We supply furniture to operating and treatment rooms, and hospitals keep asking us for a plain wheeled instrument table with a flat top and one shelf below.
Staff drape the top, lay out instruments, keep supplies on the shelf and push the table by its edge.

1. The top must match the tables it stands against and the drapes cut for them: 762 x 406 mm and 864 mm above the floor, each within 3 mm.
2. Supply boxes 420 mm tall must go on the shelf. Leave at least 250 mm clear between shelf and floor for mopping.
3. Each level carries 25 kg standing in the middle, with no more than 2 mm of sag and no permanent set at 1.5 times that load.
4. It must not tip on a 10 degree ramp with 25 kg on the top, the shelf empty and the wheels turned any way. Take the load's centre as 50 mm above the middle of the top.
5. If two wheels catch on a threshold, a 250 N shove at the top's edge must not bend the frame.
6. One person lifts it empty over a step: 16 kg at most.
7. Fully loaded, it rolls on a hard, level floor with a steady push under 50 N.
8. It is wiped between cases with alcohol or quaternary ammonium disinfectant, and hosed down weekly. Chlorine products are not used. No pockets that hold liquid, no open seams, no sharp edges.
9. Hospital workshops must be able to change a wheel within five minutes. Wheels must stay on when the table is lifted.
10. We expect to sell 1,000 a year. Cost ex works should stay under 140 euros.
11. The maker is a small metal furniture shop that cuts, bends, machines, welds, grinds, polishes and powder coats steel, stainless and aluminium. Outside suppliers offer castings, plating, turned parts, mouldings, springs, glass and hardware.

The designer's answer:

**What the table has to survive**

Two loads of 25 kg and a table near 14 kg make 64 kg. On an uneven floor a stiff four-legged frame stands on two diagonal wheels, so each wheel must take 32 kg. In the middle of each level I have 245 N, which the program rounds up to 300 N, and 368 N for the test against permanent set.

The ramp decides where the legs go. I put the empty table's centre of mass at about 555 mm. With 25 kg centred at 914 mm, the whole sits at (14 x 555 + 25 x 914) / 39 = 785 mm. A swivel wheel can trail inward by its offset, 23.5 mm. Legs 50 mm inside the edges would leave 203 - 50 - 23.5 = 129.5 mm to the tipping line, or 9.4 degrees, which fails. At 17 mm inside I get 162.5 mm and 11.7 degrees. So the legs go right into the corners, on centres of 728 x 372 mm.

**Material and decks**

Powder-coated steel is cheaper, but instruments and wheel knocks chip it, and the weekly hosing then finds the chips. Aluminium scratches easily and has a third of the stiffness. I take stainless 304 throughout the frame. With no chlorine in use, the dearer 316 buys little, and the cost aim settles it.

A deck could be a thick flat sheet with folded edges. At 2.5 mm the plate formula still gives the top about 2.4 mm of sag, and the thicker sheet adds nearly 7 kg while removing only 2 kg of stiffeners. That is about 19 kg against a limit of 16. Thin sheet with a channel underneath does better. I use 1.5 mm for the top, which takes the handling, and 1.2 mm for the shelf.

The channel is a hat section 100 mm wide and 25 mm deep at its sides, in 1.2 mm sheet. Its second moment is about 19,300 mm⁴ where its drain slots weaken it. The top's channel, 742 mm long, sags 245 x 742³ / (48 x 193,000 x 19,300) = 0.56 mm, and the short skirts that receive its ends add about 0.2 mm. A closed box would be stiffer, but it would trap water. Mine is open at the ends, and its crown is cut back 35 mm on a slant so that a hose or brush gets in. A level crown would still hold a film of water until it dried. So the crown has a shallow fold along its middle, 3 mm lower than its sides, and six slots of 85 x 8 mm in the fold let the water out. The slots stand 20 mm apart, and none lies at mid-length, where the bending is greatest.

Skirts 32 mm deep run round both decks. Suppose the two long skirts of the shelf carried everything alone, as bare strips: 184 N x 728 / 4 over 1.2 x 32² / 6 = 205 mm³ gives 163 MPa, against a yield of 205.

**An edge that doesn't hold liquid**

The obvious finish for a skirt is a hem. Our brake bends 304 to an inside radius of one thickness, so the fold would stay open as a slot about 3 mm wide, facing upwards and full of disinfectant. Pressed flat, it would still leave an unsealed seam. Instead each skirt ends in an open return that reaches about 9 mm inward and falls 10 degrees towards its free edge. Liquid runs off, and a cloth reaches it. The free edge hangs 1 mm below the skirt.

That sets limits for the shelf height. The top's lowest edge is at 831 mm, so 420 mm boxes allow a shelf up to 411 mm; the mopping space needs it above 283 mm. I set it at 350 mm.

**Joining legs to thin sheet**

Welding a tube straight to the underside of the top would mark the work face and pull on 1.5 mm sheet. I weld each leg to a 4 mm corner plate, and the plate into the corner of the skirts, flush with their lower edges. The plate lies 26.5 mm below the deck, so the heat stays away from the work face, and it closes the tube's upper end.

The shelf could be a lift-out tray, which is easy to wash. Then nothing ties the legs: with two wheels caught, each takes 125 N over 832 mm, which is 104 Nm at the top joint. Welded in, the shelf shortens the tube's lever to 317 mm and 40 Nm. Above it all four legs share the shove, which leaves 62.5 N x 0.482 m / 2 = 15 Nm at each top joint. The shelf's joint takes both, about 55 Nm. The tube, 25.4 x 1.6 mm, has a section modulus of 670 mm³, so 40 Nm is 59 MPa. A 19 x 1.5 mm tube would also hold, but it would sway 2.7 times as far. The shelf's corners are cut to the tube with 0.2 mm of gap, so that deck, skirts and returns can all be welded to it.

**Wheels that come off only when wanted**

I buy swivel casters with 51 mm rubber wheels, rated at 35 kg, against the 32 kg above. Larger wheels roll more easily but cost more, and at an assumed 5% rolling resistance the push is 64 x 9.81 x 0.05 = 31 N. A threaded stem would need a nut fixed in each leg, and a spanner. A grip ring stem, 11.1 mm in diameter, pushes into a bought nylon socket and snaps into its groove. A firm pull frees it; I estimate 50 N.

The socket's six ribs measure 22.7 mm across, for a tube bore of 22.2 mm. If a tube's wall is a tenth too thin, 0.18 mm of grip remains. The flange stops against the tube's end and carries the weight.

**Making a thousand a year**

Press dies for the decks don't pay at this number. Decks, channels and plates are laser cut and their edges rounded; decks and channels are folded on the brake. The returns are bent first. On the top they end 52 mm from the corners, which clears the punch and leaves room for the plates. Legs are sawn from brushed stock tube.

The order is:

1. Fuse and dress the top's corners.
2. Lay weld-through sealant in the laps and spot weld a channel under each deck, with a flat electrode on the work face.
3. Weld a plate to each leg on the bench.
4. Set the shelf in the fixture, bring the legs to its corners from the side and tack them.
5. Lower the top 4 mm over the plates, tack it, check the diagonals, turn the frame over and finish the welds.
6. Clean off heat tint, blend and regrain, etch the warning into both decks' skirts through a stencil, and passivate.
7. Press in the sockets, seal them and the crevices round the corner plates with neutral silicone, then press in the casters. Nylon and rubber stay away from the torch.

**Check against the brief**

1. Size: met, 762 x 406 x 864 mm; the fixture holds the height. A wheel that trails outward reaches 32 mm beyond the top's edge at floor level, but it swings inward as the table is pushed up to its neighbour.
2. Shelf space: met, 481 mm above and 317 mm below.
3. Load: sag met by calculation, about 0.8 mm at the top against 2 mm allowed, and much the same at the shelf, whose channel is shorter but whose skirts are thinner. Permanent set is to be tested, because the peaks at the channel ends and corners don't yield to a short sum. I estimate about 150 MPa at 368 N.
4. Ramp: met, 11.7 degrees.
5. Caught wheels: the tubes have ample margin; plate welds, shelf joints and casters are to be tested. A crosswise shove tips the table well before 250 N, and so does a lengthwise one unless both levels are loaded; then, with the caught wheels trailing inward, it tips at 64 x 9.81 x 340.5 / 864 = 247 N. No leg position under a top of this size prevents that, so a warning on each of the top's skirts tells staff to empty the table and lift it over thresholds. A drape hides it there, so the shelf's skirts carry it too. It is etched, because a stuck-on label has an edge that holds liquid. The warning doesn't remove the hazard: the buyer has still to be asked whether staff can keep to it, or whether the wheels may stand wider than the top.
6. Mass: met, 14 kg.
7. Push: to be tested, 31 N estimated.
8. Cleaning: missed in part. The decks, returns and channels drain. Liquid would reach the spot-welded laps under the decks, the 0.2 mm crevice above the weld round each corner plate, and the pressed joint between each socket and its leg, so all of them are sealed. The laps' inner edges are out of reach once the channels are on, so they get a weld-through grade, laid before spot welding; the welds made through it and both sealants' resistance to the disinfectants are to be tested. The miss is in the bought casters: they are zinc-plated steel with unsealed ball races, which let liquid in. Their life under weekly hosing is to be tested, and a sealed caster on the same stem, within the cost aim, has still to be found; the model doesn't have one. The joint between each stem and its socket must come apart, so it is left unsealed; it needs a sealing ring, which isn't in the model yet. The returns' free edges and the channels' cut ends and slots can be touched from below, so they are rounded in the blank and checked on every table.
9. Wheel change: to be tested, both the pull and the hold when lifted.
10. Cost: not costed; material, bought parts and shop hours have to be priced against the 140 euros. Stock tube, 304, bought casters and the absence of dies serve it.

Without brakes only rolling resistance, about 31 N, would hold the table. On a 10 degree ramp the loaded table pulls with 64 x 9.81 x sin 10° = 109 N and would run away. So the two casters at one end have brakes, since one of them bears even on an uneven floor. A pedal above the wheel presses on its tread. Their hold on the ramp is to be tested; until then the table may be left standing only on level floors.

The etched warning and the sealant have no shape of their own, so the model that follows doesn't show them. The tests of the brakes, those of the sealed joints, the search for a sealed caster and the missing sealing ring hold up its release: the first for safety, the others for hygiene. So do the tests of permanent set, caught wheels, push and wheel change, the costing and the buyer's answer on tipping.

design.py (build123d, millimetres) builds the pieces and their assembly, and ends with product, the parts list, where each made piece names the folder of its shop programs. Its other words: bodies: what moves as one, the first standing still; joins: how the copies of a body hold; joints: a tree, each at 0 in the pose drawn; rolls: how it runs on the floor; order: each copy with the way it comes from, and how far; show: about six seconds of the product at work; along: threaded on before the wire is fixed; carries: the load of its use; yearly: how many are made in a year; spec: the ratings, loads, sizes and flows of such a product.

FILE: design.py
"""Stainless steel instrument table: a top and a shelf welded to four legs on swivel casters."""
from math import cos, radians, sin

from build123d import *


# Decks; every bend has an inside radius of one thickness
LENGTH, WIDTH, HEIGHT = 762, 406, 864
SHELF_Z, SKIRT = 350, 32
TOP_T, SHELF_T = 1.5, 1.2  # 16 and 18 gauge
RETURN, FALL = 9, 10  # in place of a flattened hem each skirt ends in an open return that slopes down to drain
SEAM = 0.4  # the top's corners and bend reliefs are drawn as folded, before they are TIG welded shut and blended
CORNER_R = 2  # the lower corners of the top's skirts

# Legs; each ends on a corner plate, which lies inside the top's skirts, flush with their lower edges
LEG_D, INSET = 25.4, 17
LEG_WALL = 1.6  # the stock wall nearest to 16 gauge
LEG_BORE = LEG_D - 2 * LEG_WALL
SPAN_X, SPAN_Y = LENGTH - 2 * INSET, WIDTH - 2 * INSET
PLATE, PLATE_T, PLATE_CLIP, PLATE_R = 50, 4, 42, 1
WELD_GAP = 0.2  # round each plate, and between each tube and the shelf
COPE_R = LEG_D / 2 + WELD_GAP  # the shelf's corners are cut to the tube
PLATE_IN = TOP_T + WELD_GAP
RETURN_BACK = PLATE_IN + PLATE + WELD_GAP  # the top's returns end at the plates, which also clears the brake's punch

# Lengths of a long and of a short edge: where its bend starts, where it ends, along the skirt, along the return
LONG_BEND = LENGTH - 4 * TOP_T - 2 * SEAM
TOP_EDGES = ((LONG_BEND, LONG_BEND, LONG_BEND + 2 * TOP_T, LENGTH - 2 * RETURN_BACK), (WIDTH - 4 * TOP_T, WIDTH, WIDTH, WIDTH - 2 * RETURN_BACK))
SHELF_EDGES = [4 * (span - 2 * RETURN,) for span in (SPAN_X, SPAN_Y)]  # before the corners are cut to the tubes

# Stiffeners
HAT_W, HAT_CROWN, HAT_H, HAT_T, HAT_GAP = 100, 64, 25, 1.2, 1  # a hat channel under each deck
HAT_TOE, HAT_BACK = 8, 35  # its ends are cut back on a slant, so that a hose or brush gets through it
HAT_FALL, DRAINS, DRAIN_PITCH, DRAIN_L, DRAIN_W = 3, 6, 105, 85, 8  # its crown falls to a row of drain slots along the middle
TOP_HAT, SHELF_HAT = (length - 2 * (RETURN + HAT_GAP) for length in (LENGTH, SPAN_X))  # it drops in between the returns

# Casters, bought complete
CASTER_H, OFFSET = 65, 23.5  # from the floor to the stem's shoulder; from the stem to the axle
HEADING, TRAILS = -45, (-43, -57, -47, -38)
STEM_D, STEM_L = 11.1, 35  # standard 7/16 x 1-3/8 in grip ring stem
RING_D, RING_WIRE, RING_GAP, RING_Z = 11.8, 1, 3, 30  # split grip ring
KINGPIN_D, LOWER_CUP_D, LOWER_CUP_H, AXLE_D, PLAY = 9, 22, 3, 6, 0.1
COLLAR_D, COLLAR_H = 28, 1
CUP_D, CUP_H, CUP_EDGE = 32, 3.5, 3
RACE_D, RACE_H = 27, 1.5
FORK_W, FORK_T, FORK_EDGE, FORK_BLEND = 30, 2, 3.5, 20
CROWN_R, CROWN_BACK, CROWN_DROP, WAIST_R = 19.5, 21, 6, 15.5
EAR_R, NOSE, NOSE_RAKE, HEEL_RAKE = 6.5, 26, 42, 19
HEAD_D, HEAD_H, HEAD_EDGE = 8.5, 2, 1.8
WHEEL_D, WHEEL_W, TREAD_EDGE, TREAD_CAMBER = 50.8, 21, 1.5, 0.5
CENTRE_D, DISH_D, DISH, HUB_D = 32, 27, 3, 19
CROWN_Z, AXLE_Z = CASTER_H - COLLAR_H - CUP_H - RACE_H, WHEEL_D / 2
LEVER = (18, 34), (26, 34), (34, 44), (46, 44), (46, 48.5), (22.5, 55.5)  # the brake's outline from the side, released
UNDER_PEDAL = (-1, 0), (69.5, 0), (69.5, 39.9), (-1, 60.9)  # room for the fork and the wheel; the pedal clears the tread by 1.6 mm
LEVER_T, LEVER_R, PIVOT, PIVOT_D = 1.6, 4, (23, 38), 5

# Sockets: the caster maker's stock part for 1 in 16 gauge tube
FLANGE_D, FLANGE_H = 27.5, 6
SOCKET_H, SLEEVE_D, DRAFT, LEAD_IN = 41, 21, 1, 1
SOCKET_BORE = 11.25  # parallel; takes the standard 7/16 in grip ring stem
RAMP = 20  # the grip ring sits in a groove with this slope; a pull of about 50 N frees it
RIBS, RIB_W, RIB_LEAD, RIB_SLOPE = 6, 1.2, 5, 20
RIB_D = LEG_BORE + 0.5  # parallel ribs, drawn free; their round crests crush to any bore within the tube's tolerance
LEG_Z = CASTER_H + FLANGE_H
LEG_L = HEIGHT - SKIRT - LEG_Z

UP, DOWN = (Align.CENTER, Align.CENTER, Align.MIN), (Align.CENTER, Align.CENTER, Align.MAX)


def folded_edge(t, at_deck, at_bend, at_skirt, at_return):
    """Bend, skirt and return, about the bend's axis. A bend that grows longer as it turns down closes a corner."""
    depth = SKIRT - 2 * t
    with BuildPart() as edge:
        for angle in range(0, 91, 15):
            with BuildSketch(Plane.XZ.rotated((-angle, 0, 0))), Locations((0, 1.5 * t)):
                Rectangle(at_deck + (at_bend - at_deck) * angle / 90, 2 * t)
        loft()
        Cylinder(2 * t, LENGTH, rotation=(0, 90, 0), mode=Mode.INTERSECT)
        Cylinder(t, LENGTH, rotation=(0, 90, 0), mode=Mode.SUBTRACT)
        with BuildSketch(Plane.YZ):
            with BuildLine():
                turn = CenterArc((0, 2 * t - depth), 2 * t, 0, FALL - 90)
                Line((2 * t, 0), turn @ 0)
                PolarLine(turn @ 1, RETURN - 2 * t, 180 + FALL)
                offset(amount=t, side=Side.RIGHT)
            make_face()
        extrude(amount=at_return / 2, both=True)
        if at_skirt > at_return:  # plain ends, each parted from the return by a relief
            with BuildSketch(Plane.XZ.offset(-2 * t)) as ends:
                Rectangle(at_skirt, depth, align=(Align.CENTER, Align.MAX))
                fillet(ends.vertices().group_by(Axis.Y)[0], CORNER_R)
                Rectangle(at_return, 2 * SKIRT, mode=Mode.SUBTRACT)
                with Locations((0, -depth)), GridLocations(at_return + t, 0, 2, 1):
                    SlotCenterToCenter(4 * t, t, rotation=90, mode=Mode.SUBTRACT)
            extrude(amount=t)
    return edge.part


def pan(length, width, t, edges):
    """A deck with its work face on z = 0 and four skirts."""
    long_edge, short_edge = (folded_edge(t, *lengths) for lengths in edges)
    with BuildPart() as deck:
        Box(length - 4 * t, width - 4 * t, t, align=DOWN)
        for edge, across, start in ((long_edge, width, 90), (short_edge, length, 0)):
            with Locations((0, 0, -2 * t)), PolarLocations(across / 2 - 2 * t, 2, start):
                add(edge, rotation=(0, 0, -90))
    return deck.part


def hat_channel(length):
    """A stiffener with its flanges on z = 0."""
    web, flange, crown = (HAT_CROWN - HAT_T) / 2, -HAT_T / 2, HAT_T / 2 - HAT_H
    toe, heel = length / 2, length / 2 - HAT_BACK
    with BuildPart() as hat:
        with BuildSketch(Plane.YZ):
            with BuildLine():
                FilletPolyline((-HAT_W / 2, flange), (-web, flange), (-web, crown), (0, crown - HAT_FALL), (web, crown), (web, flange), (HAT_W / 2, flange), radius=1.5 * HAT_T)
            trace(line_width=HAT_T)
        extrude(amount=length / 2, both=True)
        with BuildSketch(Plane.XZ):
            Polygon((toe, -HAT_TOE), (heel, 2 * HAT_T - HAT_H), (heel, -2 * HAT_H), (toe, -2 * HAT_H), align=None)
            mirror(about=Plane.YZ)
        extrude(amount=HAT_W / 2, both=True, mode=Mode.SUBTRACT)
        with BuildSketch(), GridLocations(DRAIN_PITCH, 0, DRAINS, 1):
            SlotOverall(DRAIN_L, DRAIN_W)
        extrude(amount=-2 * HAT_H, mode=Mode.SUBTRACT)
    return hat.part


def make_top():
    return pan(LENGTH, WIDTH, TOP_T, TOP_EDGES)


def make_shelf():
    with BuildPart() as shelf:
        add(pan(SPAN_X, SPAN_Y, SHELF_T, SHELF_EDGES))
        with GridLocations(SPAN_X, SPAN_Y, 2, 2):
            Hole(COPE_R)
    return shelf.part


def make_top_stiffener():
    return hat_channel(TOP_HAT)


def make_shelf_stiffener():
    return hat_channel(SHELF_HAT)


def make_corner_plate():
    with BuildPart() as plate:
        with BuildSketch() as outline:
            Rectangle(PLATE, PLATE, align=Align.MIN)
            chamfer(outline.vertices().sort_by_distance((0, 0, 0))[-1], PLATE_CLIP)
            fillet(outline.vertices(), PLATE_R)
        extrude(amount=PLATE_T)
    return plate.part


def make_leg():
    with BuildPart() as leg:
        with BuildSketch():
            Circle(LEG_D / 2)
            Circle(LEG_D / 2 - LEG_WALL, mode=Mode.SUBTRACT)
        extrude(amount=LEG_L)
    return leg.part


def make_socket():
    """A ribbed sleeve with a closed end, on a flange. The stem bears in the bore below and above the grip ring's groove."""
    with BuildPart() as socket:
        with BuildSketch():
            Circle(SLEEVE_D / 2)
            with PolarLocations(0, RIBS // 2):
                SlotOverall(RIB_D, RIB_W)
        extrude(amount=SOCKET_H)
        with BuildSketch(Plane.XZ):
            with BuildLine():
                lead = PolarLine((RIB_D / 2, SOCKET_H - RIB_LEAD), RIB_LEAD, 90 + RIB_SLOPE, length_mode=LengthMode.VERTICAL)
                Polyline(lead @ 1, (RIB_D, SOCKET_H), lead @ 0)
            make_face()
        revolve(axis=Axis.Z, mode=Mode.SUBTRACT)
        with BuildSketch(Plane.XY.offset(FLANGE_H)):
            Circle(FLANGE_D / 2)
        extrude(amount=-FLANGE_H, taper=DRAFT)
        with BuildSketch(Plane.XZ):
            Rectangle(SOCKET_BORE / 2, STEM_L + LEAD_IN, align=Align.MIN)
            with Locations(((SOCKET_BORE + RING_D) / 4, RING_Z)):
                Trapezoid(2 * RING_WIRE, (RING_D - SOCKET_BORE) / 2, RAMP, rotation=-90)
        revolve(axis=Axis.Z, mode=Mode.SUBTRACT)
        chamfer(socket.edges().group_by(Axis.Z)[0].sort_by(SortBy.RADIUS)[0], LEAD_IN)
    return socket.part


def make_caster_stem():
    """The caster's fixed part, its shoulder on z = 0: upper cup, grooved stem, kingpin and lower cup."""
    stack = CASTER_H - CROWN_Z + FORK_T + PLAY
    with BuildPart() as stem:
        with Locations((0, 0, -COLLAR_H)):
            Cylinder(CUP_D / 2, CUP_H, align=DOWN)
        fillet(stem.edges().sort_by(Axis.Z)[-1], CUP_EDGE)
        Cylinder(COLLAR_D / 2, COLLAR_H + CUP_H, align=DOWN)
        Cylinder(STEM_D / 2, STEM_L, align=UP)
        chamfer(stem.edges().sort_by(Axis.Z)[-1], LEAD_IN)
        with BuildSketch(Plane.XZ), Locations((STEM_D / 2, RING_Z)):
            Rectangle(2 * (RING_WIRE + PLAY), RING_WIRE + PLAY)
        revolve(axis=Axis.Z, mode=Mode.SUBTRACT)
        Cylinder(KINGPIN_D / 2, stack, align=DOWN)
        with Locations((0, 0, -stack)):
            Cylinder(LOWER_CUP_D / 2, LOWER_CUP_H, align=DOWN)
    return stem.part


def make_grip_ring():
    with BuildPart() as ring:
        Torus((RING_D - RING_WIRE) / 2, RING_WIRE / 2)
        with Locations((RING_D / 2, 0)):
            Box(RING_D, RING_GAP, RING_D, mode=Mode.SUBTRACT)
    return ring.part


def fork_form(inset):
    """The fork's outside, or its inside: a round crown that narrows into two flat legs."""
    with BuildPart() as form:
        for z, radius in ((AXLE_Z - 2 * EAR_R, WAIST_R), (CROWN_Z - CROWN_DROP, CROWN_R)):
            with BuildSketch(Plane.XY.offset(z)) as plan:
                Circle(radius - inset)
                Rectangle(2 * OFFSET, FORK_W - 2 * inset, align=(Align.MIN, Align.CENTER))
                fillet(plan.vertices().filter_by_position(Axis.X, 0, CROWN_R), FORK_BLEND + inset)
        loft()
        with BuildSketch(Plane.XY.offset(CROWN_Z - CROWN_DROP)):
            add(plan.sketch_local)
            Rectangle(2 * (CROWN_BACK - inset), 3 * CROWN_R, mode=Mode.INTERSECT)
        extrude(amount=CROWN_DROP - inset)
        fillet(form.edges().group_by(Axis.Z)[-1], FORK_EDGE - inset)
    return form.part


def make_caster_fork():
    """The pressed fork; its origin is on the floor under the stem."""
    with BuildPart() as fork:
        add(fork_form(0))
        add(fork_form(FORK_T), mode=Mode.SUBTRACT)
        with BuildSketch(Plane.XZ):
            with BuildLine():
                ear = CenterArc((OFFSET, AXLE_Z), EAR_R, 270 - NOSE_RAKE, 90 + NOSE_RAKE + HEEL_RAKE)
                Polyline(ear @ 1, (CROWN_BACK, CROWN_Z - CROWN_DROP), (CROWN_BACK, CASTER_H), (-NOSE, CASTER_H), (-NOSE, CROWN_Z), ear @ 0)
            make_face()
            with Locations((OFFSET, AXLE_Z)):
                Circle(AXLE_D / 2, mode=Mode.SUBTRACT)
        extrude(amount=FORK_W, both=True, mode=Mode.INTERSECT)
        with Locations((0, 0, CROWN_Z)):
            Cylinder(RACE_D / 2, RACE_H, align=UP)
            Hole(KINGPIN_D / 2 + PLAY)
    return fork.part


def make_caster_axle():
    with BuildPart() as axle:
        with Locations((0, 0, FORK_W / 2)):
            Cylinder(HEAD_D / 2, HEAD_H, align=UP)
        fillet(axle.edges().sort_by(Axis.Z)[-1], HEAD_EDGE)
        mirror(about=Plane.XY)
        Cylinder(AXLE_D / 2, FORK_W)
    return axle.part


def make_caster_brake():
    """The brake's lever: two cheeks outside the fork's legs, joined by a pedal over the tread. Only its pivots' heads are drawn."""
    with BuildPart() as brake:
        with BuildSketch(Plane.XZ) as cheek:
            Polygon(*LEVER, align=None)
            fillet(cheek.vertices().group_by(Axis.Y)[0], LEVER_R)
        extrude(amount=FORK_W / 2 + LEVER_T, both=True)
        with BuildSketch(Plane.XZ), Locations(PIVOT):
            Circle(PIVOT_D / 2)
        extrude(amount=FORK_W / 2 + LEVER_T + HEAD_H, both=True)
        with BuildSketch(Plane.XZ):
            Polygon(*UNDER_PEDAL, align=None)
        extrude(amount=FORK_W / 2, both=True, mode=Mode.SUBTRACT)
    return brake.part


def make_wheel_centre():
    with BuildPart() as centre:
        with BuildSketch(Plane.XZ):
            Rectangle(CENTRE_D / 2, WHEEL_W, align=(Align.MIN, Align.CENTER))
            Rectangle(EAR_R, FORK_W - 2 * (FORK_T + 2 * PLAY), align=(Align.MIN, Align.CENTER))
            with Locations(((DISH_D + HUB_D) / 4, 0)), GridLocations(0, WHEEL_W, 1, 2):
                RectangleRounded((DISH_D - HUB_D) / 2, 2 * DISH, DISH / 2, mode=Mode.SUBTRACT)
        revolve(axis=Axis.Z)
        Hole(AXLE_D / 2 + PLAY)
    return centre.part


def make_wheel_tread():
    shoulder, side = WHEEL_D / 2 - TREAD_CAMBER, WHEEL_W / 2
    with BuildPart() as tread:
        with BuildSketch(Plane.XZ) as section:
            with BuildLine():
                camber = ThreePointArc((shoulder, -side), (WHEEL_D / 2, 0), (shoulder, side))
                Polyline(camber @ 1, (CENTRE_D / 2, side), (CENTRE_D / 2, -side), camber @ 0)
            make_face()
            fillet(section.vertices().group_by(Axis.X)[-1], TREAD_EDGE)
        revolve(axis=Axis.Z)
    return tread.part


CORNERS = [(-1, -1), (1, -1), (1, 1), (-1, 1)]
FEET = [Pos(x * SPAN_X / 2, y * SPAN_Y / 2) for x, y in CORNERS]
PLATES = [Pos(x * (LENGTH / 2 - PLATE_IN), y * (WIDTH / 2 - PLATE_IN), LEG_Z + LEG_L) * Rot(Z=90 * k) for k, (x, y) in enumerate(CORNERS)]
FORKS = [foot * Rot(Z=trail) for foot, trail in zip(FEET, TRAILS)]
AXLES = [place * Pos(OFFSET, 0, AXLE_Z) * Rot(X=-90) for place in FORKS]
BRAKES = {2: ["Caster brake-1"], 3: ["Caster brake-2"]}  # on the two casters at one end

if __name__ == "__main__":
    plate, leg, socket = make_corner_plate(), make_leg(), make_socket()
    stem, ring, fork, axle = make_caster_stem(), make_grip_ring(), make_caster_fork(), make_caster_axle()
    centre, tread, brake = make_wheel_centre(), make_wheel_tread(), make_caster_brake()
    assembly = Compound(children=[
        Pos(Z=HEIGHT) * make_top(),  # Top-1
        Pos(Z=HEIGHT - TOP_T) * make_top_stiffener(),  # Top stiffener-1
        Pos(Z=SHELF_Z) * make_shelf(),  # Shelf-1
        Pos(Z=SHELF_Z - SHELF_T) * make_shelf_stiffener(),  # Shelf stiffener-1
        *[place * plate for place in PLATES],  # Corner plate
        *[foot * Pos(Z=LEG_Z) * leg for foot in FEET],  # Leg
        *[foot * Pos(Z=CASTER_H) * socket for foot in FEET],  # Socket
        *[foot * Pos(Z=CASTER_H) * stem for foot in FEET],  # Caster stem
        *[foot * Pos(Z=CASTER_H + RING_Z) * ring for foot in FEET],  # Grip ring
        *[place * fork for place in FORKS],  # Caster fork
        *[place * axle for place in AXLES],  # Caster axle
        *[place * centre for place in AXLES],  # Wheel centre
        *[place * tread for place in AXLES],  # Wheel tread
        *[FORKS[n - 1] * brake for n in BRAKES],  # Caster brake
    ])

STEEL = {"material": "stainless steel 304", "finish": "brushed stainless steel"}
CASTER = "swivel castor, 2 in rubber wheel, double ball race, 7/16 x 1-3/8 in grip ring stem, 35 kg, two of the four with a brake"
CASTER_PARTS = {
    "Caster stem": {"bought": CASTER, "material": "steel", "finish": "zinc steel"},
    "Grip ring": {"bought": CASTER, "material": "spring steel", "finish": "zinc steel", "flexible": True},
    "Caster fork": {"bought": CASTER, "material": "steel", "finish": "zinc steel"},
    "Caster axle": {"bought": CASTER, "material": "steel", "finish": "zinc steel"},
    "Wheel centre": {"bought": CASTER, "material": "PP", "finish": "black plastic"},
    "Wheel tread": {"bought": CASTER, "material": "TPE", "finish": "#74777a rubber"},
}
FOUR, ABOVE, BELOW = (1, 2, 3, 4), [0, 0, 1], [0, 0, -1]
product = {
    "name": "Stainless steel instrument table with undershelf",
    "yearly": 1000,
    "pieces": {
        "Top": {"folder": "top", **STEEL},
        "Top stiffener": {"folder": "top_stiffener", **STEEL},
        "Shelf": {"folder": "shelf", **STEEL},
        "Shelf stiffener": {"folder": "shelf_stiffener", **STEEL},
        "Corner plate": {"folder": "corner_plate", **STEEL},
        "Leg": {"folder": "leg", **STEEL},
        "Socket": {"bought": "push-in castor socket for 1 in 16 gauge round tube and 7/16 in grip ring stem", "material": "PA6", "finish": "black plastic"},
        **CASTER_PARTS,
        "Caster brake": {"bought": CASTER, "material": "steel", "finish": "zinc steel"},
    },
    "bodies": {
        "frame": ["Top-1"],
        **{f"fork {n}": [f"Caster fork-{n}", f"Caster axle-{n}", *BRAKES.get(n, [])] for n in FOUR},
        **{f"wheel {n}": [f"Wheel centre-{n}", f"Wheel tread-{n}"] for n in FOUR},
    },
    "joins": [
        *[[f"{deck} stiffener-1", f"{deck}-1", "weld"] for deck in ("Top", "Shelf")],  # spot welds, with a flat electrode on the work face
        *[[f"Leg-{n}", f"Corner plate-{n}", "weld"] for n in FOUR],  # TIG fillet all round, on the bench; it seals the tube
        *[[f"Leg-{n}", "Shelf-1", "weld"] for n in FOUR],  # TIG, along deck, skirts and returns
        *[[f"Corner plate-{n}", "Top-1", "weld"] for n in FOUR],  # TIG, on the open underside: along both skirts' edges and both returns' ends
        *[[f"Socket-{n}", f"Leg-{n}", "press"] for n in FOUR],
        *[[f"Grip ring-{n}", f"Socket-{n}", "snap"] for n in FOUR],  # it springs open in the groove of the socket's bore
    ],
    "joints": [
        *[{"name": f"swivel {n}", "type": "hinge", "on": "frame", "moves": f"fork {n}", "at": foot.position + (0, 0, CROWN_Z), "axis": [0, 0, 1]}
          for n, foot in zip(FOUR, FEET)],
        *[{"name": f"wheel {n}", "type": "hinge", "on": f"fork {n}", "moves": f"wheel {n}", "at": place.position, "axis": place.z_axis.direction}
          for n, place in zip(FOUR, AXLES)],
    ],
    "rolls": {"along": [cos(radians(HEADING)), sin(radians(HEADING)), 0], "wheels": [[f"wheel {n}", f"Wheel tread-{n}"] for n in FOUR]},
    "order": [  # a fixture sets both decks' heights; the legs come to the shelf from the side, and are only tacked until the top is on
        {"put": ["Shelf-1"]},
        {"put": ["Shelf stiffener-1"], "from": BELOW, "travel": 2 * SKIRT},
        *[{"group": f"leg {n}", "steps": [{"put": [f"Leg-{n}"]}, {"put": [f"Corner plate-{n}"], "from": ABOVE, "travel": SKIRT}]} for n in FOUR],
        *[{"put": [f"@leg {n}"], "from": Vector(x, y).normalized(), "travel": 2 * LEG_D} for n, (x, y) in zip(FOUR, CORNERS)],
        {"group": "top", "steps": [{"put": ["Top-1"]}, {"put": ["Top stiffener-1"], "from": BELOW, "travel": 2 * SKIRT}]},
        {"put": ["@top"], "from": ABOVE, "travel": 2 * SKIRT},
        {"put": [f"Socket-{n}" for n in FOUR], "from": BELOW, "travel": SOCKET_H},
        *[{"put": [f"{part}-{n}" for part in CASTER_PARTS] + BRAKES.get(n, []), "from": BELOW, "travel": 2 * STEM_L} for n in FOUR],
    ],
    "show": [
        {"move": {"roll": -OFFSET, **{f"swivel {n}": HEADING - trail for n, trail in zip(FOUR, TRAILS)}}, "seconds": 0.7},
        {"move": {"roll": -400}, "seconds": 3.3},
        {"move": {"roll": 2 * OFFSET - 400, **{f"swivel {n}": HEADING + 180 - trail for n, trail in zip(FOUR, TRAILS)}}, "seconds": 2},
    ],
    "carries": [{"on": ["Top-1"], "newtons": 300}, {"on": ["Shelf-1"], "newtons": 300}],
    "spec": {"size": [None, None, HEIGHT], "grams": 14000},  # length and width over the wheels change as they swivel
}
